**Product:** a portable single-phase relay voltage stabilizer

**Who and why**
- Homes and small workshops on weak rural mains, where low voltage stalls compressors and high voltage kills electronics.
- An installer wires it in once; the owner then only reads it and switches it.

**Electrical targets**
- 5000 VA continuously, at 230 V, 50 Hz.
- Supply from 150 to 250 V; output within ±10% of 230 V.
- Mains between 220 and 240 V reaches the load unchanged.
- Prospective fault current up to 4 kA.
- Shows input and output voltage. The user can choose a restart delay of a few seconds, or about three minutes for compressors.

**Connections**
- Two CEE 7/3 outlets, 16 A together.
- Fixed wiring for supply and load: conductors up to 6 mm², sheaths 10 to 14 mm across.
- Each cable stays anchored against a 100 N pull, even with the terminals uncovered.

**Size and handling**
- At most 210 mm wide, 360 mm long and 275 mm high, with everything that stands out.
- At most 10 kg, carried in one hand; the carrying point holds 300 N.

**Environment and safety**
- Indoors, 0 to 40 °C, Class I, IP20.
- An overheated unit must cut itself off, even if a switching contact has stuck.

**Making**
- 10,000 a year. This is a cheap product and cost matters at every piece.
- The maker is a sheet-metal and transformer shop with small plastics moulding.
- Moulds are plain two-part tools without slides.
- The final assembly line has screwdrivers and crimp tools, but no soldering.

**Design reasoning**

**1. The current sets the whole power path**

I size for 5000 VA from a 140 V supply, 10 V below the brief's lowest. The output is 5000 / 230 = 21.7 A and the input 5000 / 140 = 35.7 A. That calls for 40 A relays, a C40 supply breaker and 6 mm² silicone wire on the input side. The breaker's rating applies at 30 °C, so what it carries in the warm case must be worked out from its maker's derating before release. The terminal bars are brass, 11.2 x 2. At their tapped M5 hole 6.2 x 2 = 12.4 mm² is left, so they run at 2.9 A/mm².

**2. Transform only the difference**

An isolating transformer would handle all 5000 VA. An autotransformer with taps at 144 and 230 V handles 21.7 x (230 - 144) = 1870 VA. Transformer mass goes roughly with power to the ¾, so the isolating type would weigh 2.1 times as much. My transformer comes to about 5 kg; the other would break the 10 kg limit by itself.

The core is a wound ring of grain-oriented strip, 82 x 135 x 50, or 1325 mm² of section. At 0.42 V a turn and 95% fill the flux is 0.42 / (4.44 x 50 x 0.00126) = 1.5 T. The windings are aluminium, for cost and mass. The series part has two 2.0 wires (6.3 mm², 3.5 A/mm²), the common part one 2.12 wire (3.5 mm², 3.7 A/mm²).

**3. Eight ratios from four relays**

- Four supply taps and one load tap would give steps of 15 to 18%. The allowed band is 253 / 207, or 22% wide, which leaves too little for voltage drop under load and for hysteresis.
- A fourth relay that moves the load between the 230 and 214 V taps doubles the ratios to eight, from 0.93 to 1.59, in steps of 7 to 10%. One of them is exactly 1:1, for healthy mains.
- With one plain relay per tap, two could close together and short part of the winding. I chain three changeover relays instead, so the supply can reach only one tap.
- With all relays at rest the ratio is the lowest, which is the safe state.

A fifth relay connects the output after the delay. Load wires go to the relays' top tabs by crimped receptacles, so the board carries no load current and final assembly needs no soldering.

**4. Board above the transformer**

The finished toroid is 155 across and 82 high. With the 156 x 110 board in line with it, the 286 long case would grow to about 396, over the 360 limit. So the toroid lies flat on the base, and the board stands over it on a 106 high sheet-steel bridge. The breakers stand on a post at the front, tied to the bridge so that a push on a toggle doesn't rock them.

One M8 bolt holds the toroid between rubber pads. It touches the case only at its lower end; touching at both would make a shorted turn.

**5. Getting the heat out**

Eighty side slots of 3 x 30 give about 7000 mm² of intake abreast of the toroid. Eight 9 mm holes in the base feed its bore. A 92 mm fan in the rear wall draws the air up past the board, and a thermostat runs it only when the winding is warm. At an estimated 55 m³/h, 170 W warms the air by about 9 K, and the 260 W lost at full load on the 144 V tap by about 14 K.

The guard's gaps are under 6 mm, too small for a finger.

**6. Cutting off when a contact has stuck**

A 140 °C cut-out on the winding drops the output relay. That is no help if the relay has welded, so a one-shot 184 °C fuse lies in the supply line ahead of all the relays.

**7. A light case that can be lifted by its lid**

Base and rear wall are one folded 1.0 sheet. Gussets and angles stiffen its corners, and a 0.8 cover closes it with twelve M4 screws. Toothed washers cut through the paint to earth the cover.

The handle is a spring-steel strip in a soft strap. Lifted, it bows 10 mm higher, until its slots end on two spacers. A rigid bow with the same hand room would stand 10 mm higher all the time. A 254 long steel channel under the cover spreads the pull.

The proof load is 355 N, four times the unit's weight. The strip keeps 7.6 x 0.6 = 4.6 mm² beside its slot, so half the load, pulling at 35°, gives under 70 MPa before bending. The bending at the caps and the notch effect of the slot come on top and are still to be worked out.

**8. Cables that stay held with the lid off**

Each cable lies under its own saddle, screwed into the rear wall and not into the terminal cover. The cables enter in line with their neutral poles, with earth between them. Line and earth each step one pole aside, and no cores cross. There are 23 mm from saddle to barriers for that step.

The terminal cover's mouths are moulded shut, with nested knock-outs 11, 13.5 and 16 wide. The installer opens only what his cable needs.

**How the pieces are made**

- *Chassis, cover, panel, bridge, post, rail and small steel pieces:* stamped from strip. At 10,000 a year the tools pay back. Most threads in the sheet are drawn collars, which save loose nuts.
- *Sockets, terminal body, saddles and terminal cover:* injection moulded in flame-retardant plastics. Every recess opens along the mould's pull, so no slides are needed.
- *Contacts and earth clips:* stamped phosphor bronze.
- *Guard:* bent wire, resistance welded and chromed.
- *Handle strap and feet:* the strap is TPE, moulded over its strip; the feet are moulded rubber.
- *Boards:* FR4, soldered before final assembly.
- *Transformer:* wound on a ring shuttle, taped and varnished.
- *Bought:* relays, breakers, fan, thermal switches and fuse, displays, delay button, fasteners.

**Order of assembly**

1. Weld the corner pieces and seat disc to the chassis, coat it, then press in stud and nuts.
2. Fit feet, terminal block, saddles and sockets.
3. Bolt down the transformer; fit the bridge, main board and breaker post.
4. Wire power and earth; fit fan and guard.
5. Fit the front panel with its display and plug it in.
6. Test all eight ratios.
7. Fit the cover with its handle, test earth and insulation, then fit the terminal cover.

**Check against the brief**

- *5000 VA continuously:* missed on low mains. Below about 163 V the windings run too hot and full load is short-time duty, ended by the cut-out. From there to about 180 V I estimate a hot spot of 126 °C in a 25 °C room, so about 141 °C in a 40 °C room, where the 140 °C cut-out opens too; a heat run must show the limits. Before release the windings must get thicker aluminium wire on a wider core, and the fan must move more air, worked out together for 5000 VA from 150 V in a 40 °C room and proven in that run. The model still has the thinner wire, the narrower core and the weaker fan. Wire of half as much section again would alone add about 0.7 kg, and the core to hold it 0.4 kg, where only 10 - 9.1 = 0.9 kg is left.
- *Output within ±10% from 150 to 250 V:* to be tested. The ratios allow it: even at 140 V and full load I estimate 212 V.
- *220 to 240 V unchanged:* to be tested. The 1:1 path exists, but the controller's firmware is still to be written.
- *Display and restart delay:* the hardware is there; to be tested with the firmware.
- *4 kA fault current:* to be tested. The breakers are rated to break 4.5 kA, but the relays and the thermal fuse must stand what they let through.
- *Two outlets, 16 A together:* a C16 breaker feeds both; how warm the contacts get at 16 A is to be tested.
- *6 mm² conductors, 10 to 14 mm sheaths:* met; each terminal leaves (13.8 - 5) / 2 = 4.4 mm beside its screw for a core of at most 3.9, and the saddles take 8.5 to 15.5.
- *100 N cable pull:* to be tested.
- *Size:* met, at 186 x 326 x 246 with screw heads, toggles in mid-swing and the handle lifted. The wider core may need a wider and longer case, for which 210 - 186 = 24 mm and 360 - 326 = 34 mm are left.
- *10 kg:* missed with the new transformer. I aimed at 7.7 kg, but with the present windings the pieces and wire already add up to about 9.1, and 9.1 + 0.7 + 0.4 = 10.2, before a stronger fan or a larger case. Before release the cover must become 1.2 aluminium, which is as stiff as the model's 0.8 steel and weighs about 0.5 kg instead of 1.0. That brings 9.7 kg and leaves 0.3 for fan and case, to be tested by weighing a unit with all these changes.
- *300 N on the handle, one hand:* to be tested, at 355 N and with the aluminium cover. The lifted strap leaves about 28 mm under its middle, which is tight for a large hand. If large hands don't fit, the strip and its slots must get longer so that it bows higher, for which 275 - 246 = 29 mm is left.
- *0 to 40 °C:* missed at full load below about 180 V, as above; otherwise to be tested in the heat run.
- *Class I and IP20:* to be tested; earth bonds and openings are designed for them.
- *Cut-off with a stuck contact:* to be tested. The fuse lies ahead of every relay, but its response is unproven.
- *Two-part moulds, no soldering in final assembly:* met.
- *Cost:* not costed; pieces, bought parts, tools and assembly must be priced for 10,000 a year before release.

design.py (build123d, millimetres) builds the pieces and their assembly, and ends with product, the parts list, where each made piece names the folder of its shop programs. Its other words: bodies: what moves as one, the first standing still; joins: how the copies of a body hold; joints: a tree, each at 0 in the pose drawn; after: joints that move first; holds_by: the pair that keeps a setting, or hand, or load; stops: copies that meet at the end of a range; order: each copy with the way it comes from, and how far; show: about six seconds of the product at work; comes_out: pulls right out; along: threaded on before the wire is fixed; bends: pressed aside as the other moves; yearly: how many are made in a year; spec: the ratings, loads, sizes and flows of such a product; drives: what moves each axis; tools: tool points with their payload; harnesses: wires and cables with their ends, holds and runs, cut to length. Part 1 of 3:

FILE: design.py
import math

from build123d import *


# Case. The rear wall's outer face is y = 0; heights named _Z are above the floor.
WIDTH = 180
HEIGHT = 202
LENGTH = 286
FOOT_H = 12
COVER_T = 0.8
SHEET_T = 1  # chassis with its corner pieces, front panel, bridge, post and rail
OVERHANG, SKIRT_OVERHANG = 6, 1  # of the cover at each end: on top, at its lower edge
COVER_LIFT = 1  # the cover's lower edge over the underside
COVER_BROW, COVER_CORNER_R = 8, 1  # its ends run straight down so far before they slope
FLANGE = 15
FLANGE_HOLE = 8  # from the outside of the fold
SIDE_HOLE = 10  # the screws at the ends of the cover's sides
TOP_HOLE = 6.5  # the top screws, as near the fold as a collar can be drawn
FLANGE_R, WINDOW_R = 2, 0.5  # corners of flanges and of punched windows
RELIEF = 1  # between the ends of two flanges
COVER_PLAY = 0.2  # a side, for two coats of powder
INNER_W = WIDTH - 2 * (COVER_T + COVER_PLAY)
INNER_H = HEIGHT - COVER_T
MITRE_FROM = 2 * SHEET_T + RELIEF / math.sqrt(2)  # the flanges of base and rear wall meet in a mitre
BASE_FLANGE_YS = (MITRE_FROM, LENGTH - FLANGE - RELIEF)
WALL_FLANGE_ZS = (MITRE_FROM, INNER_H - 2 * SHEET_T)
MIDDLE_Y = LENGTH / 2
BASE_Z = FOOT_H + SHEET_T
TOP_Z = FOOT_H + HEIGHT
SIDE_SCREW_Z = 105
SKIRT_SCREW_Z = FOOT_H + FLANGE_HOLE
SKIRT_SCREW_YS = [MIDDLE_Y + k * 110 for k in (-1, 0, 1)]
SIDE_SCREW_YS = [SIDE_HOLE, LENGTH - SIDE_HOLE]
TOP_SCREW_YS = [TOP_HOLE, LENGTH - TOP_HOLE]
FRONT_SCREWS = [(x, LENGTH - FLANGE_HOLE) for x in (-45, 45)]
VENT_W, VENT_L, VENT_PITCH, VENT_COUNT = 3, 30, 8, 20  # intake slots
VENT_Y, VENT_Z, VENT_ROW_PITCH = MIDDLE_Y, 64, 37  # their jets strike the transformer's sides
FOOT_D, FOOT_TIP_D, FOOT_EDGE_R = 21, 18.5, 1.5
FOOT_SEAT, FOOT_RECESS = 3.5, 10
FOOT_X, FOOT_Y = 68.5, 19
FEET = [(x, y) for y in (FOOT_Y, LENGTH - FOOT_Y) for x in (-FOOT_X, FOOT_X)]
GUSSET_L, GUSSET_TOE, GUSSET_INSET, GUSSET_HOLE = 60, 14, 2.5, 6
GUSSET = [(GUSSET_INSET + y, GUSSET_INSET + z) for y, z in ((0, 0), (GUSSET_L, 0), (GUSSET_L, GUSSET_TOE), (GUSSET_TOE, GUSSET_L), (0, GUSSET_L))]
GUSSET_PILOT = (SKIRT_SCREW_YS[0], FLANGE_HOLE)  # the collar that locates it
ANGLE_LEG, ANGLE_W = 30, 12
EARTH_STUD, EARTH_STUD_L = (24, 32), 12  # a nut driver comes down to it between terminal block and sockets

# Fasteners
CLEAR = {3: 3.4, 4: 4.5, 5: 5.5, 8: 9}
M4_PITCH, M5_PITCH = 0.7, 0.8
COLLAR_H = 1.1  # drawn and tapped collars
STANDOFF_D, STUD_D, CLINCH_NUT_D = 4.2, 4, {3: 4.2, 4: 5.4}  # shanks of the self-clinching parts, and their holes
WASHER_T = {4: 0.8, 8: 1.6}
NUT_H = 3.2
LOCK_WASHER_T = 0.5
SPRING_WASHER_D, SPRING_WASHER_T, SPRING_WASHER_W = 9.2, 1.2, 1.8  # DIN 127 B for M5, pressed flat
LUG_T = 0.8  # room for a ring lug of the harness
CASE_SCREW_L = 8

# What the wires are tied to: lanced loops, and bars between slots
TIE_L, TIE_W, TIE_H = 16, 4, 2.5
TIE_SLOT, TIE_SLOT_PITCH = (6, 3), 7
EARTH_TIE_Z = 86  # on the rear wall's right flange
BASE_TIES = [(x, 236) for x in (-48, 48)]  # for the wires under the breakers

# Handle
CAP_W, CAP_L, CAP_H, CAP_T, CAP_CORNER_R = 24.5, 35, 6.4, 1.2, 0.8
CAP_SPLAY = 11  # its side skirts lean out from that width
CAP_DROP = CAP_H - CAP_T / 2 * (1 + math.sin(math.radians(CAP_SPLAY)))
CAP_SKIRT = [(CAP_W / 2 + drop * math.tan(math.radians(CAP_SPLAY)), CAP_H - CAP_T / 2 - drop) for drop in (0, CAP_DROP)]
CAP_FLAT_W = CAP_W - 3 * CAP_T * math.tan(math.radians(90 - CAP_SPLAY) / 2)
CAP_GAP = 102  # between the caps' mouths
CAP_DIMPLE_D, CAP_DIMPLE_H = 7.2, 1.2
SPACER_D, SPACER_H = 6, 4  # under each cap, in the strip's slot
HANDLE_PITCH = 134
STRAP_W, STRAP_EDGE_T, STRAP_MIDDLE_T, STRAP_EDGE_R = 20, 4.6, 3.2, 1.2
STRAP_SPAN = CAP_GAP + 20  # its ends stay under the caps when it is lifted
STRAP_LIP_ANGLE = 120  # round each raised edge, into the dished top
STRAP_GROOVES, STRAP_GROOVE_PITCH, STRAP_GROOVE_R, STRAP_GROOVE_DEPTH = 8, 1.1, 0.4, 0.2
ARCH_R, ARCH_ROOT_R, ARCH_ANGLE, ARCH_FLANK = 70, 22, 35, 2
ARCH_SPAN = 2 * ((ARCH_R + ARCH_ROOT_R) * math.sin(math.radians(ARCH_ANGLE)) + ARCH_FLANK * math.cos(math.radians(ARCH_ANGLE)))
STRIP_W, STRIP_T, STRIP_SPAN, STRIP_CORNER_R = 14, 0.6, 162, 3
STRIP_SLOT = SPACER_D + 0.4
STRIP_LEVEL = 1.5  # its middle over the strap's underside
STRIP_SLIDE = 5  # of each end on its spacer
HANDLE_LIFT = 10
STIFFENER_W, STIFFENER_L, STIFFENER_H, STIFFENER_T = 26, 254, 14, 1.2

# Fan and guard
FAN_X, FAN_Z = -25.5, 147
FAN_SIDE, FAN_T, FAN_PITCH = 92, 25, 82.5
FAN_OPENING, FAN_SCREW_CLEAR = 85, 5.2
FAN_HOLE, FAN_FLANGE, FAN_BORE, FAN_HUB, FAN_BLADES = 4.3, 4, 88.2, 38, 7
FAN_BLADE = [(16, 48, 0), (30, 36, 7), (45, 27, 23)]  # radius, lean, and how far it sweeps forward there
FAN_BLADE_T, FAN_CAMBER, FAN_BLADE_ANGLE, FAN_TIP_GAP = 1.1, 0.14, 12, 1.2
FAN_STRUT_W, FAN_STRUT_T, FAN_STRUT_ANGLE = 5, 3, 18
FAN_SEAL_D, FAN_SEAL_T = 30, 0.2
FAN_LEAD_D, FAN_LEAD_OFFSET, FAN_LEAD_FROM, FAN_LEAD_TO = 1.4, 12.7, 16, 54
FAN_CORNERS = [(x * FAN_PITCH / 2, y * FAN_PITCH / 2) for y in (1, -1) for x in (-1, 1)]
GUARD_WIRE = 1.6
GUARD_RINGS = [17 + 14 * k for k in range(6)]
GUARD_RING_LEVEL = 3.6
GUARD_APEX_R, GUARD_BEND_R, GUARD_EYE_R = 6, 2.4, 3.3
GUARD_CRANK_AT, GUARD_CRANK_ANGLE, GUARD_EYE_ANGLE = 45, 45, 295
FAN_SCREW_LEVEL = 2.35  # top of the head, seated in the guard's eye

ROOT_R = 0.5  # inside corners of the mouldings

# Sockets, CEE 7/3. Levels are measured outward from the rear wall.
SOCKET_X, SOCKET_ZS = 57, (182, 127)
SOCKET_SIDE, SOCKET_FLANGE_T = 50, 3
SOCKET_RIM, SOCKET_CUP_D = 7.5, 42.5
SOCKET_BORE, SOCKET_DEPTH = 39, 17.5
SOCKET_PIN_PITCH, SOCKET_PIN_HOLE = 19, 5.5
SOCKET_RIB_GAP, SOCKET_RIB_SLOT, SOCKET_RIB_TOP = 33.5, 7, 4.5
SOCKET_RAMP_W = 5.6
SOCKET_NOTCH = (10.5, 1.4, 2)  # under the flange's upper and lower edge: width, height, depth
SOCKET_FLOOR = SOCKET_RIM - SOCKET_DEPTH
SOCKET_UNDERSIDE = SOCKET_FLOOR - 3
SOCKET_SCREW_WELL, SOCKET_SCREW_SINK = 5.8, 1.9
SOCKET_CUTOUT, SOCKET_KEY_W, SOCKET_KEY_SPAN = 43, 7, 46
SOCKET_KEYWAY = (SOCKET_KEY_SPAN + 0.5, SOCKET_KEY_W + 0.5)  # in the rear wall
SOCKET_BACK_D, SOCKET_WALL, SOCKET_BOSS_L = 47.5, 1.8, 9
CLIP_W, CLIP_T, CLIP_TIP_R = 3, 0.8, 1.2
SPRING_BEND_R, TAB_BEND_R = 1.6, 2.4  # in the spring-hard bronze: across the grain, along it
CLIP_ARM = [(18.5, CLIP_T / 2), (18.5, 8), (14.5, 16.8), (17.4, 19.8)]  # heel, knee, nose, tip
CLIP_WAY, CLIP_WAY_PITCH, CLIP_WAY_TOP = (6.6, CLIP_W + 0.8), 34.6, 6.5  # for its arms, through the floor and up the wall: they open to 33
CLIP_BASE, SOCKET_SCREW_CLEAR = (32, 5.4), 2.4
CLIP_PAD_D, CLIP_PAD_H = 10, 0.8  # it is clamped on this pad alone, so its base springs with the arms
CLIP_TAB_X, CLIP_TAB_Y = 12, CLIP_BASE[1] / 2 + TAB_BEND_R + CLIP_T / 2
CLIP_TAB_W, CLIP_TAB_END, CLIP_TAB_CHAMFER = 4.8, -26, 0.7  # IEC 61210 tab 4.8 x 0.8
SOCKET_PLATE = SOCKET_UNDERSIDE - CLIP_T
SOCKET_BACK_FLOOR = SOCKET_PLATE - CLIP_PAD_H
TAB_W, TAB_T, TAB_CHAMFER = 6.3, 0.8, 0.9  # IEC 61210 tab 6.3 x 0.8
CONTACT_W, CONTACT_L, CONTACT_H, CONTACT_GAP = 6, 12, 26.5, 2.2
CONTACT_PINCH = 13  # under the recess's floor, past the 10 long sleeves of an EN 50075 plug
CONTACT_TAB_L, CONTACT_TAB_Y = 11, CONTACT_W / 2 + TAB_BEND_R + TAB_T / 2
CONTACT_SEAT = SOCKET_UNDERSIDE - CONTACT_H
CONTACT_JAW = [((CONTACT_L - TAB_T) / 2, TAB_T / 2), ((CONTACT_L - TAB_T) / 2, 5),
               ((CONTACT_GAP + TAB_T) / 2 - 0.1, SOCKET_FLOOR - CONTACT_PINCH - CONTACT_SEAT), (3.4, CONTACT_H - 0.3)]  # heel, knee, nose, tip
POCKET_PLAY, POCKET_R, TAB_PLAY = 0.8, 0.6, 0.3  # round each contact, and round the tabs
POCKET_L, POCKET_W = CONTACT_L + POCKET_PLAY, CONTACT_W + TAB_BEND_R + TAB_T + POCKET_PLAY
POCKETS = [(0, side * (SOCKET_PIN_PITCH + TAB_BEND_R + TAB_T) / 2) for side in (-1, 1)]

# Terminals: L in, N in, earth, N out, L out. Levels are measured outward from the rear wall, the block's heights from its row of screws.
TERMINAL_X, LID_Z = -26.5, 61.5  # midway between the terminal cover's screws
TERMINAL_Z = LID_Z + 21  # sunk into the wall, high under the hood, so that the cables' cores can fan out below
POLE_PITCH = 16
POLE_XS = [k * POLE_PITCH for k in range(-2, 3)]
POLE_SCREW_D, POLE_SCREW_L, LUG_SCREW_L = 5, 10, 12  # M5, as 32 to 40 A ask
POLE_LUGS = (1, 2, 1, 2, 2)  # ring lugs on each stud
APRON, APRON_T, APRON_R = [(33, -40), (42.75, -26), (42.75, 8.6)], 1.5, 1  # half the block's plate, which lines the wall under the cores
BARRIER_T, BARRIER_R = 2.2, 0.6
BARRIER_FROM, BARRIER_TO, BARRIER_LEVEL = -7, 8, 7  # outside the case, round the clamps
BARRIER_REACH = 32  # inside it, past the studs and the barrels of their lugs
BAY_W, BAY_L, BAY_Y = POLE_PITCH - BARRIER_T, 20, -3.8  # each pole's pocket
BLOCK_L, BLOCK_W, BLOCK_Y = len(POLE_XS) * POLE_PITCH + BARRIER_T, 23.6, -4.2  # where it passes the wall
BLOCK_WINDOW = (BLOCK_L + 0.5, BLOCK_W + 0.5)
BLOCK_DECK, BLOCK_BACK = -0.5, -3.5  # levels of the two faces of the pockets' floor
BLOCK_SCREWS = [(x, -21.5) for x in (-37.5, 37.5)]
SHROUD_D, SHROUD_L = 9.6, 5
SCREW_WELL = (5.6, 5.8, 6.3)  # in each shroud: floor, mouth, depth
BAR_W, BAR_T, BAR_NOSE, BAR_KNEE, BAR_TAIL, BAR_LUG = 11.2, 2, 5.5, 9, 25.5, 20  # it stands nose up
BAR_COLLAR, COLLAR_WELL = 1.8, (7.4, 7.5, 2.2)  # under the nose, and its room in the deck
BAR_PLAY, SLEEVE_REACH, SLEEVE_WALL = 0.2, 8.5, 1.7  # of its tail in the body's sleeve
STAKE_W, STAKE_L, STAKE_H = 2.5, 1.5, 0.6  # a lug on each face, raised behind the sleeve
BAR_CORNER_R = 1
CLAMP_W, CLAMP_L, CLAMP_T, CLAMP_BEND_R = 9.4, 10, 0.8, 0.5  # between its lips
CLAMP_LIP, CLAMP_LIP_ANGLE = 1.4, 40  # turned down, they keep a 6 mm2 conductor under it
CLAMP_TIP = (CLAMP_W / 2 + CLAMP_LIP * math.cos(math.radians(CLAMP_LIP_ANGLE)), CLAMP_T / 2 * math.cos(math.radians(CLAMP_LIP_ANGLE)))
CLAMP_LEVEL = CLAMP_TIP[1] + CLAMP_LIP * math.sin(math.radians(CLAMP_LIP_ANGLE))
CLAMP_SIDE = [(CLAMP_W / 2, CLAMP_LEVEL), CLAMP_TIP]
LID_W, LID_TOP, LID_BOTTOM, LID_FLANGE_T = 111, 32, -22, 2.5  # the terminal cover, about its screws
LID_SCREW_PITCH = 101.5
LID_WALL = 2
HOOD_W = 90.5
HOOD_CURVE = [(LID_TOP - 0.2, 8.5), (15, 18), (-13, 24)]  # height, depth
COWL_W, COWL_DEPTH, COWL_R, COWL_EDGE_R = 83, 23.6, 6.5, 4
COWL_TOP, COWL_LEAN = -9.5, 4.4  # it runs into the hood; its lower wall rises so far from the flange outward
KNOCK_OUTS = {11: 0.7, 13.5: 1, 16: 1.3}  # nested in that wall, by width and thickness; the installer breaks out the least that passes his cable

# Anchorage of the supply and the load cable, each 8.5 to 15.5 across
CABLE_XS = [POLE_XS[1], POLE_XS[3]]  # in line with the neutrals, so that no core crosses another
FAN_OUT = 23  # from the saddles to the barriers: a 6 mm2 core steps one pole aside in 22.6, at an inner radius of two diameters
SADDLE_L, SADDLE_W, SADDLE_H, SADDLE_EAR, SADDLE_HUMP = 29.5, 7, 10, 6.5, 15.2
SADDLE_ARCH_R, SADDLE_ARCH_H, SADDLE_CORNER_R = 8.25, 6, 2
SADDLE_Y = BARRIER_FROM - FAN_OUT - SADDLE_W / 2
SADDLE_SCREW_PITCH, SADDLE_SCREW_L = 22, 25
SADDLE_SCREWS = [(x + side * SADDLE_SCREW_PITCH / 2, SADDLE_Y) for x in CABLE_XS for side in (-1, 1)]
TOOTH_W, TOOTH_H, TOOTH_L, TOOTH_PITCH = 1.2, 0.7, 12, 5  # one in the saddle's arch presses the sheath between two on the apron

# Toroidal autotransformer
TOROID_Y = 130
CORE_BORE, CORE_D, CORE_H, CORE_STRIP_T = 82, 135, 50, 0.3
VOLTS_A_TURN, MAINS_HZ = 0.42, 50  # 1.50 T with 230 V straight through, and 1.70 T at most in any step
# The supply lies on the 144, 166, 195 or 230 V tap, the load on the 214 or 230 V tap: eight ratios from 0.93 to 1.59, 7 to 10% apart.
# Mains of 213 to 247 V pass straight through; the steps to each side give way to that again at 219 and 241 V.
TAP_TURNS = {144: 344, 166: 396, 195: 464, 214: 510, 230: 548}
AUXILIARY_TURNS = 55
COMMON_WIRE, SERIES_WIRE, AUXILIARY_WIRE = 2.12, 2, 0.71
INPUT_AMPS, OUTPUT_AMPS, COMMON_AMPS, AUXILIARY_AMPS, SOCKET_AMPS = 35.7, 21.7, 12.9, 0.8, 16
TAP_AMPS = {144: INPUT_AMPS, 166: 31.6, 195: 27.5, 230: 23.6}  # from the supply, for 5000 VA at the foot of each band
# Each layer's outside over the core: in the bore, outside, on the faces at the crown and at the rim, inner and outer corner radius
ON_CORE = (0, 0, 0, 0, 0, 0)
ON_CORE_WRAP = (0.8, 0.8, 0.8, 0.8, 0.8, 0.8)
ON_COMMON = (10.2, 5.5, 7.8, 5.5, 8.9, 5.5)
ON_SERIES = (22.8, 9.7, 15.7, 9.7, 19, 9.7)
CROWN_D = 96  # the turns pile up toward the bore, and spread from here to the rim
AUXILIARY_T, WRAP_T = 0.8, 0.3
ON_AUXILIARY = tuple(size + AUXILIARY_T for size in ON_CORE_WRAP)
ON_BARRIER = tuple(size + WRAP_T for size in ON_AUXILIARY)
ON_OUTER_WRAP = tuple(size + WRAP_T for size in ON_SERIES)
AUXILIARY_ANGLE, AUXILIARY_ARC, BARRIER_ARC = 300, 64, 84  # angles run round the toroid, from +x
WRAP_SEAM = 0.2  # degrees; drawn as a gap where the core's tape really laps
SENSOR_L, SENSOR_W, SENSOR_T = 20, 7, 4  # both thermal switches, in their sleeves
FUSE_L, FUSE_W, FUSE_T, FUSE_LEAD_PITCH = 24, 18, 7.5, 9  # the thermal fuse likewise; its leads go upward
SWITCH_ANGLE, FUSE_ANGLE, SENSOR_RISE, SENSOR_BAY_L = 220, 90, 12, 50  # the fuse lies behind the breakers' post, out of the draught
SENSORS = {"cutout": (SWITCH_ANGLE, SENSOR_RISE), "thermostat": (SWITCH_ANGLE, -SENSOR_RISE), "fuse": (FUSE_ANGLE, SENSOR_RISE)}  # angle, height
LEAD_D = 8
TAP_ANGLES, TAP_DROP = {"144": 132, "166": 123, "195": 114, "230 in": 66, "230 out": 57, "214": 48}, 10  # the winding's finish has two leads
LEADS = {**{tap: (angle, -TAP_DROP) for tap, angle in TAP_ANGLES.items()}, "auxiliary": (AUXILIARY_ANGLE, 0), "start": (242, 10),
         "cutout": SENSORS["cutout"], "thermostat": SENSORS["thermostat"]}  # where they leave the outside: angle, height
TOROID_R = CORE_D / 2 + ON_OUTER_WRAP[1]
COMMON_R = CORE_D / 2 + ON_COMMON[1]
TOROID_H = CORE_H + 2 * ON_OUTER_WRAP[2]
SEAT_D, SEAT_H = 130, 3
SEAT_DISC_D, SEAT_DISC_T = 70, 3
PAD_D, PAD_BORE, PAD_T = 104, 55, 2
DISH_D, DISH_T, DISH_DEPTH, DISH_FLOOR_D, DISH_MOUTH_D, DISH_BEND_R = 96, 1.5, 5.5, 21, 52, 6
AIR_HOLE_D, AIR_HOLE_R, AIR_HOLE_COUNT = 9, 18, 8  # through disc, seat and dish: the fan draws air up the bore
AIR_HOLES = [(place.position.X, place.position.Y) for place in PolarLocations(AIR_HOLE_R, AIR_HOLE_COUNT)]
BOLT_L = 100
SEAT_Z = BASE_Z + SEAT_H
TOROID_Z = SEAT_Z + PAD_T + TOROID_H / 2
DISH_Z = SEAT_Z + 2 * PAD_T + TOROID_H

# Main board on its bridge
BOARD_T, BOARD_HOLE, BOARD_CORNER_R = 1.6, 3.2, 2
BRIDGE_W, BRIDGE_L, BRIDGE_H = 168, 130, 106
BRIDGE_POST, BRIDGE_APRON, BRIDGE_FOOT, BRIDGE_WINDOW, BRIDGE_WINDOW_R = 18, 14, 14, (124, 82), 5
BEAD_W, BEAD_H, POST_BEAD_L, DECK_BEAD_L = 3, 1.5, 82, 52  # stiffening beads of the bridge
BRIDGE_POST_YS = [side * (BRIDGE_L - BRIDGE_POST) / 2 for side in (-1, 1)]
BRIDGE_FEET = [(side * (BRIDGE_W / 2 - FLANGE_HOLE), y) for y in BRIDGE_POST_YS for side in (-1, 1)]
TIE_POINTS = [(x, y) for x in (-72, 72) for y in (-34, 34)]  # under the deck, for mains wires
DISPLAY_TIE = (77, 14)  # on top of it
LIPS = {-1: 98, 1: 140}  # widths of the rear and the front lip, to which the rising wires are tied
LIP_Y, LIP_H, LIP_SLOT_DROP = 72, 13, 7
LIP_SLOT_XS = {end: [(k + 0.5) * TIE_SLOT_PITCH - width / 2 for k in range(width // TIE_SLOT_PITCH)] for end, width in LIPS.items()}
MAIN_BOARD = (156, 110)
MAIN_HOLES = [(x, y) for y in (-48, 48) for x in (-72, 0, 72)]
DECK_BEADS = [(x / 2, y) for x, y in MAIN_HOLES if x]
MAIN_STANDOFF = 10
MAIN_PLUGS = {
    "J1": (55, -46),  # auxiliary winding
    "J2": (-58, -46),  # neutral, for varistor and measuring
    "J3": (-26, -47),  # thermal switches
    "J4": (-11, -47),  # fan
    "J5": (72, -30),  # display
}
BRIDGE_Z = BASE_Z + BRIDGE_H - SHEET_T  # underside of its deck
MAIN_BOARD_Z = BRIDGE_Z + MAIN_STANDOFF
RELAY_W, RELAY_L, RELAY_H = 27.4, 32, 20
RELAYS = [(k * 29, 26) for k in range(-2, 3)]  # K1 to K3 choose the supply's tap, K4 the load's; K5 switches the output
RELAY_PINS = [(-8.9, 3.2, 1.6), (8.9, 5.7, 1.6), (8.9, 13.3, 1.6), (-5.1, -9.5, 1.1), (5.1, -9.5, 1.1)]  # common, make, break, coil; hole
RELAY_TABS = {"common": (0, -9), "make": (-7, 9), "break": (7, 9)}
RELAY_TAB_W, RELAY_TAB_T, RELAY_TAB_L = 9.5, 1.2, 12  # IEC 61210 tab 9.5 x 1.2
CT = (21, -46)  # current transformer, round the output wire
CT_W, CT_T, CT_WINDOW = 24, 11, 9.5
CT_PINS = [(-7.6, 3.8, 1.1), (7.6, 3.8, 1.1), (0, -3.8, 1.1)]  # secondary, and a blind pin; hole

# Breakers on an EN 60715 rail 35 x 7.5
BREAKER_Z = 85
BREAKER_W, BREAKER_H, BREAKER_NOSE = 17.8, 85, 45
BREAKER_DEPTH, BREAKER_SHOULDER, BREAKER_FOOT, BREAKER_MOUTH = 68, 44, 5.5, 24  # from the rail's face
BREAKER_PROUD, BREAKER_POCKET = 6, 8
BREAKER_WINDOW = (2 * BREAKER_W + 0.6, 46)
TOGGLE_PIVOT, TOGGLE_D, TOGGLE_W, TOGGLE_L, TOGGLE_T, TOGGLE_SWING = 64, 12, 9, 14, 4, 70
RAIL_W, RAIL_H, RAIL_TROUGH, RAIL_BEND_R, RAIL_L, RAIL_SCREW_PITCH = 35, 7.5, 27, 0.8, 50, 30
RAIL_Y = LENGTH + BREAKER_PROUD - BREAKER_DEPTH
POST_Y = RAIL_Y - RAIL_H
POST_W, POST_H, POST_RIB, POST_FOOT = 50, 154, 8, 22
POST_FEET = [(x, 13) for x in (-16, 16)]
STAY_W, STAY_L, STAY_GAP, STAY_SLOT = 14, 29, 2, 2  # lanced from the post and screwed to the bridge
STAY_SCREW = (0, LIP_Y - FLANGE_HOLE)  # on the bridge's deck
POST_TIE = (-14, 146)  # the bar that the feed wires are tied to, one on each side

# Display
DISPLAY_Z = 172
DISPLAY_BOARD = (124, 56)
DISPLAY_HOLES = [(x, y) for y in (-23, 23) for x in (-57, 57)]
DISPLAY_STANDOFF = 12
DISPLAY_PLUG = (-38, -18)  # on the board's back
DISPLAY_NETS = ["+5V", "GND", "CS", "WR", "DATA", "DELAY"]
LCD_W, LCD_H, LCD_T = 45, 24, 2.8
LCD_PINS, LCD_PIN_PITCH, LCD_PIN_OUT, LCD_PIN_L = 12, 2.54, 1.27, 7
LCD_RISE = 9
LCDS = [(x, LCD_RISE) for x in (-25, 25)]  # input and output volts
LCD_VIEW = (42, 19, 1)  # width, height, corner radius
BACKLIGHT_T = 4.5
BACKLIGHT_PINS = [(20, y) for y in (-1.27, 1.27)]
PIN_HOLE = 0.9
PANE_W, PANE_H, PANE_T, PANE_R = 102, 29, 1, 2
FILM_W, FILM_H, FILM_T, FILM_R = 140, 66, 0.25, 5
BUTTON = (0, -17)
BUTTON_BODY, BUTTON_BODY_H, BUTTON_STEM, BUTTON_D, BUTTON_TOP, BUTTON_TRAVEL = 8.5, 8.2, 3.3, 9, 16, 2.5
BUTTON_PINS = [(x, y) for y in (-2.5, 2.5) for x in (-2.5, 0, 2.5)]
BUTTON_HOLE = BUTTON_D + 1

UP = (Align.CENTER, Align.CENTER, Align.MIN)
DOWN = (Align.CENTER, Align.CENTER, Align.MAX)
SIDES = (-1, 1)


def facing(at, way):
    """A place whose z axis points along way."""
    return Location(Plane(at, x_dir=(0, 1, 0) if way[0] else (1, 0, 0), z_dir=way))


def on_rear(x, z, level=0):
    """A place on the rear wall: x to the right, y up, z out of the case."""
    return facing((x, -level, z), (0, -1, 0))


def on_front(z, y=LENGTH):
    """A place on the front's centre line: y up, z out of the case."""
    return Location(Plane((0, y, z), x_dir=(-1, 0, 0), z_dir=(0, 1, 0)))


def both_halves(half):
    """A symmetric run of points, from its right half."""
    return [(-across, up) for across, up in reversed(half)] + half


def strip_section(plane, points, t, radius):
    """The edge of a bent strip t thick, whose middle runs through the points."""
    with BuildSketch(plane) as section:
        with BuildLine():
            FilletPolyline(*points, radius=radius + t / 2)
        trace(line_width=t)
    return section.sketch


def fold_section(corner, out, up, height, t):
    """A square fold and its flange, about the middle of the outside corner; the inside radius is t."""
    outer = 2 * t
    with BuildSketch(Plane(corner, x_dir=out, z_dir=Vector(out).cross(Vector(up)))) as section:
        with BuildLine():
            RadiusArc((-outer, 0), (0, outer), -outer)
            Polyline((0, outer), (0, height), (-t, height), (-t, outer))
            RadiusArc((-t, outer), (-outer, t), t)
            Line((-outer, t), (-outer, 0))
        make_face()
    return section.sketch


def flange(corner, out, up, height, length, t):
    """A folded flange whose free corners are rounded."""
    with BuildPart() as folded:
        extrude(fold_section(corner, out, up, height, t), length / 2, both=True)
        fillet(folded.edges().filter_by(Axis(corner, out)).group_by(Axis(corner, up))[-1], FLANGE_R)
    return folded.part


def tap_collars(places, d):
    """Drawn, tapped collars; each place lies on the screw's side of the sheet and points through it."""
    with Locations(*places):
        Cylinder((d + SHEET_T) / 2, SHEET_T + COLLAR_H, align=UP)
        Cylinder(d / 2, SHEET_T + COLLAR_H, align=UP, mode=Mode.SUBTRACT)


def emboss(place, d, h, t):
    """A round emboss with walls at 45 degrees; the place lies on its hollow side and points through the sheet."""
    with Locations(place * Pos(0, 0, t)):
        Cone(d / 2 + h, d / 2, h, align=UP)
    with Locations(place):
        Cone(d / 2 + h, d / 2, h, align=UP, mode=Mode.SUBTRACT)


def beads(places, length):
    """Stiffening beads with round ends, placed like an emboss."""
    for level, mode in ((SHEET_T, Mode.ADD), (0, Mode.SUBTRACT)):
        with BuildSketch(*[Plane(place).offset(level) for place in places]) as root:
            SlotOverall(length + 2 * BEAD_H, BEAD_W + 2 * BEAD_H)
        extrude(root.sketch, BEAD_H, taper=45, mode=mode)


def tie_loops(planes):
    """Lanced loops for cable ties; each plane lies on the hollow side, with x along the loop and z through the sheet."""
    for level, mode in ((SHEET_T, Mode.ADD), (0, Mode.SUBTRACT)):
        with BuildSketch(*[Plane(plane.offset(level).origin, plane.x_dir, -plane.y_dir) for plane in planes]) as arch:
            Trapezoid(TIE_L, TIE_H, 45, align=(Align.CENTER, Align.MIN))
        extrude(arch.sketch, TIE_W / 2, both=True, mode=mode)


def round_roots(builder, level):
    """Rounds the roots of all that stands on a moulding's flat face at that level."""
    deck = builder.faces().filter_by(Plane.XY).filter_by_position(Axis.Z, level - 0.01, level + 0.01).sort_by(SortBy.AREA)[-1]
    fillet([edge for wire in deck.inner_wires() for edge in wire.edges()], ROOT_R)


def well(floor_d, mouth_d, depth):
    """The room in a moulded cup, rounded at its floor."""
    with BuildPart() as room:
        Cone(floor_d / 2, mouth_d / 2, depth, align=UP)
        fillet(room.edges().sort_by(Axis.Z)[0], ROOT_R)
    return room.part


# ---- Case


def make_chassis():
    t, bend = SHEET_T, 2 * SHEET_T
    flat_w = INNER_W - 2 * bend
    (rear, front), (low, high) = BASE_FLANGE_YS, WALL_FLANGE_ZS
    with BuildPart() as chassis:
        with Locations((0, bend, 0)):
            Box(flat_w, LENGTH - bend, t, align=(Align.CENTER, Align.MIN, Align.MIN))
        fillet(chassis.edges().filter_by(Axis.Z).group_by(Axis.Y)[-1], FLANGE_R)
        extrude(fold_section((0, 0, 0), (0, -1, 0), (0, 0, 1), INNER_H - bend, t), flat_w / 2, both=True)
        add(flange((0, 0, INNER_H), (0, 0, 1), (0, 1, 0), FLANGE, flat_w, t))
        for side in SIDES:
            x, out, inward = side * INNER_W / 2, (side, 0, 0), (-side, 0, 0)
            add(flange((x, (rear + front) / 2, 0), out, (0, 0, 1), FLANGE, front - rear, t))
            add(flange((x, 0, (low + high) / 2), out, (0, 1, 0), FLANGE, high - low, t))
            with BuildSketch(Plane.YZ.offset(x)):
                Rectangle(4 * FLANGE, RELIEF, rotation=45)
            extrude(amount=-side * t, mode=Mode.SUBTRACT)
            tap_collars([facing((x, y, FLANGE_HOLE), inward) for y in SKIRT_SCREW_YS] + [facing((x, SIDE_HOLE, SIDE_SCREW_Z - FOOT_H), inward)], 4)
        tap_collars([facing((0, TOP_HOLE, INNER_H), (0, 0, -1))] + [Pos(x, y) for x, y in FEET], 4)
        tap_collars([facing((TERMINAL_X + x, 0, TERMINAL_Z + z - FOOT_H), (0, 1, 0)) for x, z in BLOCK_SCREWS], 3)
        tie_loops([Plane((INNER_W / 2, FLANGE_HOLE, EARTH_TIE_Z - FOOT_H), x_dir=(0, 0, 1), z_dir=(-1, 0, 0))] + [Plane(Pos(at)) for at in BASE_TIES])
        emboss(Pos(0, TOROID_Y), SEAT_D, SEAT_H, t)  # transformer seat
        with BuildSketch():
            with Locations((0, TOROID_Y)):
                Circle(CLEAR[8] / 2)
                with Locations(*AIR_HOLES):
                    Circle(AIR_HOLE_D / 2)
            with Locations(*base_screws()):
                Circle(CLEAR[4] / 2)
            with Locations(EARTH_STUD):
                Circle(STUD_D / 2)
        extrude(amount=SEAT_H + t, mode=Mode.SUBTRACT)
        with BuildSketch(Plane(on_rear(0, -FOOT_H))):
            with Locations((FAN_X, FAN_Z)):
                Circle(FAN_OPENING / 2)
                with Locations(*FAN_CORNERS):
                    Circle(FAN_SCREW_CLEAR / 2)
            with Locations(*[(SOCKET_X, z) for z in SOCKET_ZS]):
                Circle(SOCKET_CUTOUT / 2)
                RectangleRounded(*SOCKET_KEYWAY, WINDOW_R)
            with Locations((TERMINAL_X, TERMINAL_Z)):
                with Locations((0, BLOCK_Y)):
                    RectangleRounded(*BLOCK_WINDOW, WINDOW_R)
                with Locations(*SADDLE_SCREWS):
                    Circle(CLINCH_NUT_D[3] / 2)
            with Locations((TERMINAL_X, LID_Z)):
                with GridLocations(LID_SCREW_PITCH, 0, 2, 1):
                    Circle(CLINCH_NUT_D[4] / 2)
        extrude(amount=-t, mode=Mode.SUBTRACT)
    return chassis.part


def make_corner_gusset():  # laps the mitre between the rear wall's flange and the base's and takes the corner's bending
    with BuildPart() as gusset:
        with BuildSketch() as plate:
            Polygon(*GUSSET, align=None)
            fillet(plate.vertices(), FLANGE_R)
            with Locations(GUSSET_PILOT):
                Circle(GUSSET_HOLE / 2, mode=Mode.SUBTRACT)
        extrude(amount=SHEET_T / 2, both=True)
    return gusset.part


def make_corner_angle():  # ties the rear wall's top flange to its side flange against the pull of a plug
    t = SHEET_T
    with BuildPart() as angle:
        extrude(strip_section(Plane.XZ, [(ANGLE_LEG, t / 2), (t / 2, t / 2), (t / 2, ANGLE_LEG)], t, t), ANGLE_W / 2, both=True)
        fillet(angle.edges().filter_by(Axis.Z).group_by(Axis.X)[-1] + angle.edges().filter_by(Axis.X).group_by(Axis.Z)[-1], FLANGE_R)
    return angle.part


def base_screws():
    """Where screws pass up through the base: the bridge's four, the post's two, the front panel's two."""
    return [(x, TOROID_Y + y) for x, y in BRIDGE_FEET] + [(x, POST_Y + y) for x, y in POST_FEET] + FRONT_SCREWS


def on_side(side, ys, z, level=0):
    """Places on one of the cover's sides, z out of the case."""
    return [facing((side * (WIDTH / 2 + level), y, z), (side, 0, 0)) for y in ys]


def cover_screws(washer=0):
    """The cover's screws: two on top, and on each side three on washers along the skirt and two at the ends."""
    rows = [(SKIRT_SCREW_YS, SKIRT_SCREW_Z, washer), (SIDE_SCREW_YS, SIDE_SCREW_Z)]
    return [Pos(0, y, TOP_Z) for y in TOP_SCREW_YS] + [place for side in SIDES for row in rows for place in on_side(side, *row)]


def make_front_panel():
    t, bend = SHEET_T, 2 * SHEET_T
    high = INNER_H - t
    with BuildPart() as panel:
        with Locations((0, high / 2)):
            Box(INNER_W - 2 * bend, high - 2 * bend, t, align=DOWN)
        for side in SIDES:
            add(flange((side * INNER_W / 2, high / 2, 0), (side, 0, 0), (0, 0, -1), FLANGE, high - 2 * bend, t))
            add(flange((0, (1 + side) * high / 2, 0), (0, side, 0), (0, 0, -1), FLANGE, INNER_W - 2 * bend, t))
            tap_collars([facing((side * INNER_W / 2, SIDE_SCREW_Z - BASE_Z, -SIDE_HOLE), (-side, 0, 0))], 4)
        tap_collars([facing((0, high, -TOP_HOLE), (0, -1, 0))] + [facing((x, 0, -FLANGE_HOLE), (0, 1, 0)) for x, _ in FRONT_SCREWS], 4)
        with BuildSketch():
            with Locations((0, BREAKER_Z - BASE_Z)):
                RectangleRounded(*BREAKER_WINDOW, WINDOW_R)
            with Locations((0, DISPLAY_Z - BASE_Z)):
                with Locations(*LCDS):
                    RectangleRounded(*LCD_VIEW)
                with Locations(BUTTON):
                    Circle(BUTTON_HOLE / 2)
                with Locations(*DISPLAY_HOLES):
                    Circle(STANDOFF_D / 2)
        extrude(amount=-t, mode=Mode.SUBTRACT)
    return panel.part


def make_cover():
    t, long = COVER_T, LENGTH + 2 * OVERHANG
    with BuildPart() as cover:
        Box(WIDTH - 4 * t, long, t, align=DOWN)
        for side in SIDES:
            extrude(fold_section((side * WIDTH / 2, 0, 0), (side, 0, 0), (0, 0, -1), HEIGHT - COVER_LIFT, t), long / 2, both=True)
        with BuildSketch(Plane.YZ) as wall:
            outline = [(MIDDLE_Y + SKIRT_OVERHANG, COVER_LIFT - HEIGHT), (long / 2, -COVER_BROW), (long / 2, 0)]
            Polygon(*outline, *[(-y, z) for y, z in reversed(outline)], align=None)
            fillet(wall.vertices().group_by(Axis.Y)[0], COVER_CORNER_R)
        extrude(amount=WIDTH, both=True, mode=Mode.INTERSECT)
        with BuildSketch(Plane.YZ):
            with Locations((VENT_Y - MIDDLE_Y, VENT_Z - TOP_Z)):
                with GridLocations(VENT_PITCH, VENT_ROW_PITCH, VENT_COUNT, 2):
                    SlotOverall(VENT_L, VENT_W, rotation=90)
        extrude(amount=WIDTH, both=True, mode=Mode.SUBTRACT)
        with Locations(*[Pos(0, -MIDDLE_Y, -TOP_Z) * place for place in cover_screws()], *[Pos(0, side * HANDLE_PITCH / 2) for side in SIDES]):
            Cylinder(CLEAR[4] / 2, t, align=DOWN, mode=Mode.SUBTRACT)
    return cover.part


def make_foot():
    with BuildPart() as foot:
        Cone(FOOT_TIP_D / 2, FOOT_D / 2, FOOT_H, align=UP)
        fillet(foot.edges().filter_by(GeomType.CIRCLE).sort_by(Axis.Z)[0], FOOT_EDGE_R)
        Cone(FOOT_RECESS / 2 + 0.3, FOOT_RECESS / 2, FOOT_H - FOOT_SEAT, align=UP, mode=Mode.SUBTRACT)
        Hole(CLEAR[4] / 2)
    return foot.part


def make_front_film():
    with BuildPart() as film:
        with BuildSketch():
            RectangleRounded(FILM_W, FILM_H, FILM_R)
            with Locations(*LCDS):
                RectangleRounded(*LCD_VIEW, mode=Mode.SUBTRACT)
            with Locations(BUTTON):
                Circle(BUTTON_HOLE / 2, mode=Mode.SUBTRACT)
        extrude(amount=FILM_T)
    return film.part


def make_display_window():
    with BuildPart() as window:
        with BuildSketch():
            RectangleRounded(PANE_W, PANE_H, PANE_R)
        extrude(amount=PANE_T)
    return window.part


# ---- Handle


def arch_path(span):
    """The middle of the handle strip, and the plane across its end: three arcs, and flat ends out to the span."""
    run, rise = math.sin(math.radians(ARCH_ANGLE)), 1 - math.cos(math.radians(ARCH_ANGLE))
    knee_y, knee_z = ARCH_SPAN / 2 - ARCH_ROOT_R * run, ARCH_ROOT_R * rise
    bow_y, bow_z = ARCH_R * run, knee_z + ARCH_FLANK * run
    with BuildLine(Plane.YZ) as path:
        for side in SIDES:
            TangentArc((side * ARCH_SPAN / 2, 0), (side * knee_y, knee_z), tangent=(-side, 0))
            Line((side * knee_y, knee_z), (side * bow_y, bow_z))
            Line((side * ARCH_SPAN / 2, 0), (side * span / 2, 0))
        RadiusArc((-bow_y, bow_z), (bow_y, bow_z), ARCH_R)
    return path.wire(), Plane.XZ.offset(span / 2)


def make_handle_strip():
    path, start = arch_path(STRIP_SPAN)
    with BuildPart() as strip:
        with BuildSketch(start):
            Rectangle(STRIP_W, STRIP_T)
        sweep(path=path)
        ends = strip.edges().filter_by(Axis.Z).group_by(Axis.Y)
        fillet(ends[0] + ends[-1], STRIP_CORNER_R)
        with BuildSketch():
            with GridLocations(0, HANDLE_PITCH + STRIP_SLIDE, 1, 2):
                SlotCenterToCenter(STRIP_SLIDE, STRIP_SLOT, rotation=90)
        extrude(amount=STRIP_T, both=True, mode=Mode.SUBTRACT)
    return strip.part


def make_handle_strap():
    path, start = arch_path(STRAP_SPAN)
    r, edge, grooved = STRAP_EDGE_R, STRAP_W / 2, STRAP_GROOVES * STRAP_GROOVE_PITCH / 2
    low, middle, high = -STRIP_LEVEL, STRAP_MIDDLE_T - STRIP_LEVEL, STRAP_EDGE_T - STRIP_LEVEL
    with BuildPart() as strap:
        with BuildSketch(start):
            with BuildLine():
                FilletPolyline(*both_halves([(edge, low), (edge, high - r)]), radius=r)
                Line((-grooved, middle), (grooved, middle))
                for side in SIDES:
                    lip = JernArc((side * edge, high - r), (0, 1), r, side * STRAP_LIP_ANGLE)
                    TangentArc(lip @ 1, (side * grooved, middle), tangent=lip % 1)
            make_face()
            with Locations((0, middle + STRAP_GROOVE_R - STRAP_GROOVE_DEPTH)):
                with GridLocations(STRAP_GROOVE_PITCH, 0, STRAP_GROOVES, 1):
                    Circle(STRAP_GROOVE_R, mode=Mode.SUBTRACT)
            Rectangle(STRIP_W, STRIP_T, mode=Mode.SUBTRACT)
        sweep(path=path)
    return strap.part


def make_handle_cap():
    t = CAP_T
    mouth = (CAP_GAP - HANDLE_PITCH) / 2
    end = mouth + CAP_L
    with BuildPart() as cap:
        extrude(strip_section(Plane.XZ.offset(-mouth), both_halves(CAP_SKIRT), t, t), CAP_L - 2 * t, dir=(0, 1, 0))
        fillet(cap.edges().filter_by(lambda edge: math.isclose(edge.length, t, abs_tol=1e-4)).group_by(Axis.Z)[0], CAP_CORNER_R)
        extrude(fold_section((0, end, CAP_H), (0, 1, 0), (0, 0, -1), CAP_H, t), CAP_FLAT_W / 2, both=True)
        with BuildSketch(Plane.XZ.offset(-end)):  # the end skirt widens under its bend
            RectangleRounded(CAP_W, CAP_H - 2 * t, CAP_CORNER_R, align=(Align.CENTER, Align.MIN))
        extrude(amount=t)
        emboss(facing((0, 0, CAP_H), (0, 0, -1)), CAP_DIMPLE_D, CAP_DIMPLE_H, t)
        Hole(CLEAR[4] / 2)
    return cap.part


def make_handle_stiffener():  # spreads the handle's pull along the cover
    t = STIFFENER_T
    with BuildPart() as stiffener:
        Box(STIFFENER_W - 4 * t, STIFFENER_L, t, align=DOWN)
        for side in SIDES:
            add(flange((side * STIFFENER_W / 2, 0, 0), (side, 0, 0), (0, 0, -1), STIFFENER_H, STIFFENER_L, t))
        with GridLocations(0, HANDLE_PITCH, 1, 2):
            Hole(CLEAR[4] / 2)
    return stiffener.part


# ---- Fan and guard


def make_guard_ring(d):
    with BuildPart() as ring:
        Torus(d / 2, GUARD_WIRE / 2)
    return ring.part


def guard_arm_path(plane):
    """Half a leg, along the plane's x: over the rings, down the crank and clockwise round the screw."""
    top, low = GUARD_RING_LEVEL + GUARD_WIRE, GUARD_WIRE / 2
    crank = math.radians(GUARD_CRANK_ANGLE)
    knee = GUARD_CRANK_AT + GUARD_BEND_R * math.tan(crank / 2)
    neck = math.acos(GUARD_BEND_R / (GUARD_BEND_R + GUARD_EYE_R))
    neck_at = FAN_PITCH / math.sqrt(2) - (GUARD_BEND_R + GUARD_EYE_R) * math.sin(neck)
    with BuildLine() as arm:
        FilletPolyline((GUARD_APEX_R, 0, top), (knee, 0, top), (knee + (top - low) / math.tan(crank), 0, low), (neck_at, 0, low), radius=GUARD_BEND_R)
    with BuildLine(Plane.XY.offset(low)) as eye:
        turn = JernArc((neck_at, 0), (1, 0), GUARD_BEND_R, math.degrees(neck))
        JernArc(turn @ 1, turn % 1, GUARD_EYE_R, -GUARD_EYE_ANGLE)
    return [plane * edge for edge in arm.edges() + eye.edges()]


def guard_leg_path():
    """The middle of a leg's wire, from eye to eye."""
    arms = [Plane.XY.rotated((0, 0, side * 45)) for side in SIDES]
    roots = [arm.from_local_coords((GUARD_APEX_R, 0, GUARD_RING_LEVEL + GUARD_WIRE)) for arm in arms]
    with BuildLine() as path:
        TangentArc(*roots, tangent=-arms[0].x_dir)
        for arm in arms:
            add(guard_arm_path(arm))
    return path.wire()


def make_guard_leg():
    path = guard_leg_path()
    with BuildPart() as leg:
        with BuildSketch(Plane(path @ 0, z_dir=path % 0)):
            Circle(GUARD_WIRE / 2)
        sweep(path=path)
    return leg.part

def make_fan_frame():
    with BuildPart() as frame:
        with BuildSketch(Plane.XY, Plane.XY.offset(FAN_FLANGE - FAN_T)):
            RectangleRounded(FAN_SIDE, FAN_SIDE, 4)
        extrude(amount=-FAN_FLANGE)
        Cylinder(FAN_SIDE / 2 - 0.2, FAN_T, align=DOWN)
        Hole(FAN_BORE / 2)
        with BuildSketch():
            with PolarLocations(FAN_HUB / 2 - 0.1, 4, FAN_STRUT_ANGLE):
                Rectangle(FAN_STRUT_W, FAN_SIDE / 2, align=(Align.MAX, Align.MAX))
            with PolarLocations(FAN_HUB / 2 - 0.1, 1, FAN_STRUT_ANGLE):
                Rectangle(FAN_STRUT_W + 4, FAN_SIDE / 2, align=(Align.MAX, Align.MAX))  # the strut that carries the leads
            Circle(FAN_HUB / 2)
            Circle(FAN_BORE / 2 + 0.5, mode=Mode.INTERSECT)
        extrude(amount=-FAN_STRUT_T)
        with Locations(*FAN_CORNERS):
            Hole(FAN_HOLE / 2)
        Cylinder(FAN_SEAL_D / 2, FAN_SEAL_T, align=DOWN, mode=Mode.SUBTRACT)
        with Locations(Rot(0, 0, FAN_STRUT_ANGLE) * Pos(FAN_LEAD_OFFSET, -FAN_LEAD_FROM)):
            Box(2 * FAN_LEAD_D + 0.1, FAN_LEAD_TO, 1.5 * FAN_LEAD_D, align=(Align.CENTER, Align.MAX, Align.MAX), mode=Mode.SUBTRACT)
    return frame.part


def make_fan_rotor():
    near, far = -FAN_STRUT_T - 0.4, 0.5 - FAN_T
    middle = (near + far) / 2
    with BuildPart() as blade:
        for radius, lean, swept in FAN_BLADE:
            c, s = math.cos(math.radians(lean)), math.sin(math.radians(lean))
            half = 0.44 * (near - far) / s
            with BuildSketch(Rot(0, 0, -swept) * Plane((radius, 0, middle), (0, c, s), (1, 0, 0)).location):
                with BuildLine():
                    ThreePointArc((-half, 0), (0, FAN_CAMBER * half + FAN_BLADE_T), (half, 0))
                    ThreePointArc((half, 0), (0, FAN_CAMBER * half), (-half, 0))
                make_face()
        loft()
        Cylinder(FAN_BORE / 2 - FAN_TIP_GAP, FAN_T, align=DOWN, mode=Mode.INTERSECT)
    with BuildPart() as rotor:
        with Locations((0, 0, middle)):
            Cylinder(FAN_HUB / 2, near - far)
        fillet(rotor.edges().group_by(Axis.Z)[0], 1.5)
        with PolarLocations(0, FAN_BLADES, FAN_BLADE_ANGLE):
            add(blade.part)
    return rotor.part


def make_fan_lead():
    with BuildPart() as lead:
        with BuildSketch(Plane.XZ):
            Circle(FAN_LEAD_D / 2)
        extrude(amount=FAN_LEAD_TO - FAN_LEAD_FROM)
    return lead.part


# ---- Sockets


def clip_ways():
    """The room for the earth clip's arms in the socket face."""
    with BuildPart() as ways:
        with BuildSketch(Plane.XY.offset(SOCKET_UNDERSIDE)):
            with GridLocations(CLIP_WAY_PITCH, 0, 2, 1):
                RectangleRounded(*CLIP_WAY, ROOT_R)
        extrude(amount=CLIP_WAY_TOP - SOCKET_UNDERSIDE, taper=0.5)
    return ways.part


def socket_recess():
    """The room for a CEE 7 plug, between two guides that are each parted by a slot."""
    with BuildPart() as recess:
        with BuildSketch(Plane.XY.offset(SOCKET_RIB_TOP)) as plug:
            Rectangle(SOCKET_SIDE, SOCKET_RIB_GAP)
            Rectangle(SOCKET_RIB_SLOT, SOCKET_SIDE)
            Circle(SOCKET_BORE / 2, mode=Mode.INTERSECT)
            fillet(plug.vertices(), 1.5 * ROOT_R)
        extrude(amount=SOCKET_FLOOR - SOCKET_RIB_TOP, taper=0.75)
        fillet(recess.edges().group_by(Axis.Z)[0], ROOT_R)
        with Locations((0, 0, SOCKET_RIB_TOP)):
            Cone(SOCKET_BORE / 2, SOCKET_BORE / 2 + 0.05, SOCKET_RIM - SOCKET_RIB_TOP, align=UP)
    return recess.part


def make_socket_face():
    with BuildPart() as face:
        with BuildSketch():
            RectangleRounded(SOCKET_SIDE, SOCKET_SIDE, 1.2)
        extrude(amount=SOCKET_FLANGE_T, taper=1)
        fillet(face.edges().group_by(Axis.Z)[-1], 0.5)
        Cone(SOCKET_CUP_D / 2 + 0.2, SOCKET_CUP_D / 2 - 0.2, SOCKET_RIM, align=UP)
        fillet(face.edges().group_by(Axis.Z)[-1], 0.5)
        round_roots(face, SOCKET_FLANGE_T)
        with BuildSketch(Plane.XY.offset(SOCKET_FLANGE_T)):  # ramps over the earth clips
            Rectangle(SOCKET_SIDE - 1.2, SOCKET_RAMP_W)
        with BuildSketch(Plane.XY.offset(SOCKET_RIM - 0.7)):
            Rectangle(SOCKET_CUP_D - 1.5, SOCKET_RAMP_W - 0.2)
        loft()
        with BuildSketch() as cup:  # with its keys, behind the wall
            Circle(SOCKET_CUP_D / 2)
            Rectangle(SOCKET_KEY_SPAN, SOCKET_KEY_W)
            fillet(cup.vertices(), ROOT_R)
        extrude(amount=SOCKET_UNDERSIDE, taper=0.75)
        add(socket_recess(), mode=Mode.SUBTRACT)
        fillet(face.faces().sort_by(Axis.Z)[-1].inner_wires()[0].edges(), 0.5)
        wide, high, deep = SOCKET_NOTCH
        with BuildSketch(*[Plane.XZ.offset(side * SOCKET_SIDE / 2) for side in SIDES]):
            Trapezoid(wide, high, 55, align=(Align.CENTER, Align.MIN))
        extrude(amount=deep, both=True, mode=Mode.SUBTRACT)
        add(clip_ways(), mode=Mode.SUBTRACT)
        with Locations((0, 0, SOCKET_FLOOR)):
            CounterBoreHole(SOCKET_SCREW_CLEAR / 2, SOCKET_SCREW_WELL / 2, SOCKET_SCREW_SINK)
            with GridLocations(0, SOCKET_PIN_PITCH, 1, 2):
                CounterSinkHole(SOCKET_PIN_HOLE / 2, SOCKET_PIN_HOLE / 2 + 0.5, counter_sink_angle=90)
    return face.part


def socket_back_body():
    """The outside of the socket back: cup, two towers for the contacts and the screw's boss."""
    wall, floor = SOCKET_WALL, SOCKET_BACK_FLOOR
    with BuildPart() as body:
        with Locations((0, 0, -SHEET_T)):
            Cone(SOCKET_BACK_D / 2 - 0.25, SOCKET_BACK_D / 2, wall - SHEET_T - floor, align=DOWN)
        with BuildSketch(Plane.XY.offset(floor)):
            with Locations(*POCKETS):
                RectangleRounded(POCKET_L + 2 * wall, POCKET_W + 2 * wall, POCKET_R + wall)
        extrude(amount=CONTACT_SEAT - wall - floor, taper=0.5)
        with Locations((0, 0, floor)):
            Cone(2.6, 2.75, SOCKET_BOSS_L - CLIP_PAD_H, align=DOWN)
        round_roots(body, floor - wall)
    return body.part


def make_socket_back():  # bears on the inside of the rear wall and holds the contacts
    wall, floor = SOCKET_WALL, SOCKET_BACK_FLOOR
    with BuildPart() as back:
        add(socket_back_body())
        with Locations((0, 0, floor)):
            add(well(SOCKET_CUTOUT - 0.2, SOCKET_CUTOUT + 0.2, -SHEET_T - floor), mode=Mode.SUBTRACT)
            Cone(CLIP_PAD_D / 2 + CLIP_PAD_H / 2, CLIP_PAD_D / 2, CLIP_PAD_H, align=UP)
        with BuildSketch(Plane.XY.offset(SOCKET_PLATE)):
            Rectangle(SOCKET_SIDE, SOCKET_KEY_W + 0.2)
        extrude(amount=-SOCKET_PLATE, taper=-1, mode=Mode.SUBTRACT)
        with BuildSketch(Plane.XY.offset(floor)):
            with Locations(*POCKETS):
                RectangleRounded(POCKET_L, POCKET_W, POCKET_R)
        extrude(amount=CONTACT_SEAT - floor, taper=0.5, mode=Mode.SUBTRACT)
        fillet(back.edges().filter_by_position(Axis.Z, CONTACT_SEAT - 0.01, CONTACT_SEAT + 0.01), ROOT_R / 2)
        with Locations((0, 0, SOCKET_PLATE)):  # pilot hole of the 2.2 tapping screw
            Cone(0.9, 0.95, SOCKET_BOSS_L, align=DOWN, mode=Mode.SUBTRACT)
        with BuildSketch(Plane.XY.offset(CONTACT_SEAT + ROOT_R)):
            with GridLocations(0, SOCKET_PIN_PITCH + 2 * CONTACT_TAB_Y - TAB_BEND_R, 1, 2):
                Rectangle(TAB_W + TAB_PLAY, TAB_BEND_R + TAB_T + TAB_PLAY)
        extrude(amount=-wall - ROOT_R, mode=Mode.SUBTRACT)
        with Locations((CLIP_TAB_X, CLIP_TAB_Y - TAB_BEND_R / 2, floor)):
            Box(CLIP_TAB_W + 2 * TAB_PLAY, TAB_BEND_R + CLIP_T + TAB_PLAY, wall, align=DOWN, mode=Mode.SUBTRACT)
    return back.part


def make_socket_contact():  # each jaw presses a CEE 7 pin of 4 with 9 N, one of 4.8 with 13 N
    t = TAB_T
    with BuildPart() as contact:
        extrude(strip_section(Plane.XZ, both_halves(CONTACT_JAW), t, SPRING_BEND_R), CONTACT_W / 2, both=True)
        extrude(strip_section(Plane.YZ, [(0, t / 2), (CONTACT_TAB_Y, t / 2), (CONTACT_TAB_Y, -CONTACT_TAB_L)], t, TAB_BEND_R), TAB_W / 2, both=True)
        chamfer(contact.edges().filter_by(Axis.Y).group_by(Axis.Z)[0], TAB_CHAMFER)
    return contact.part
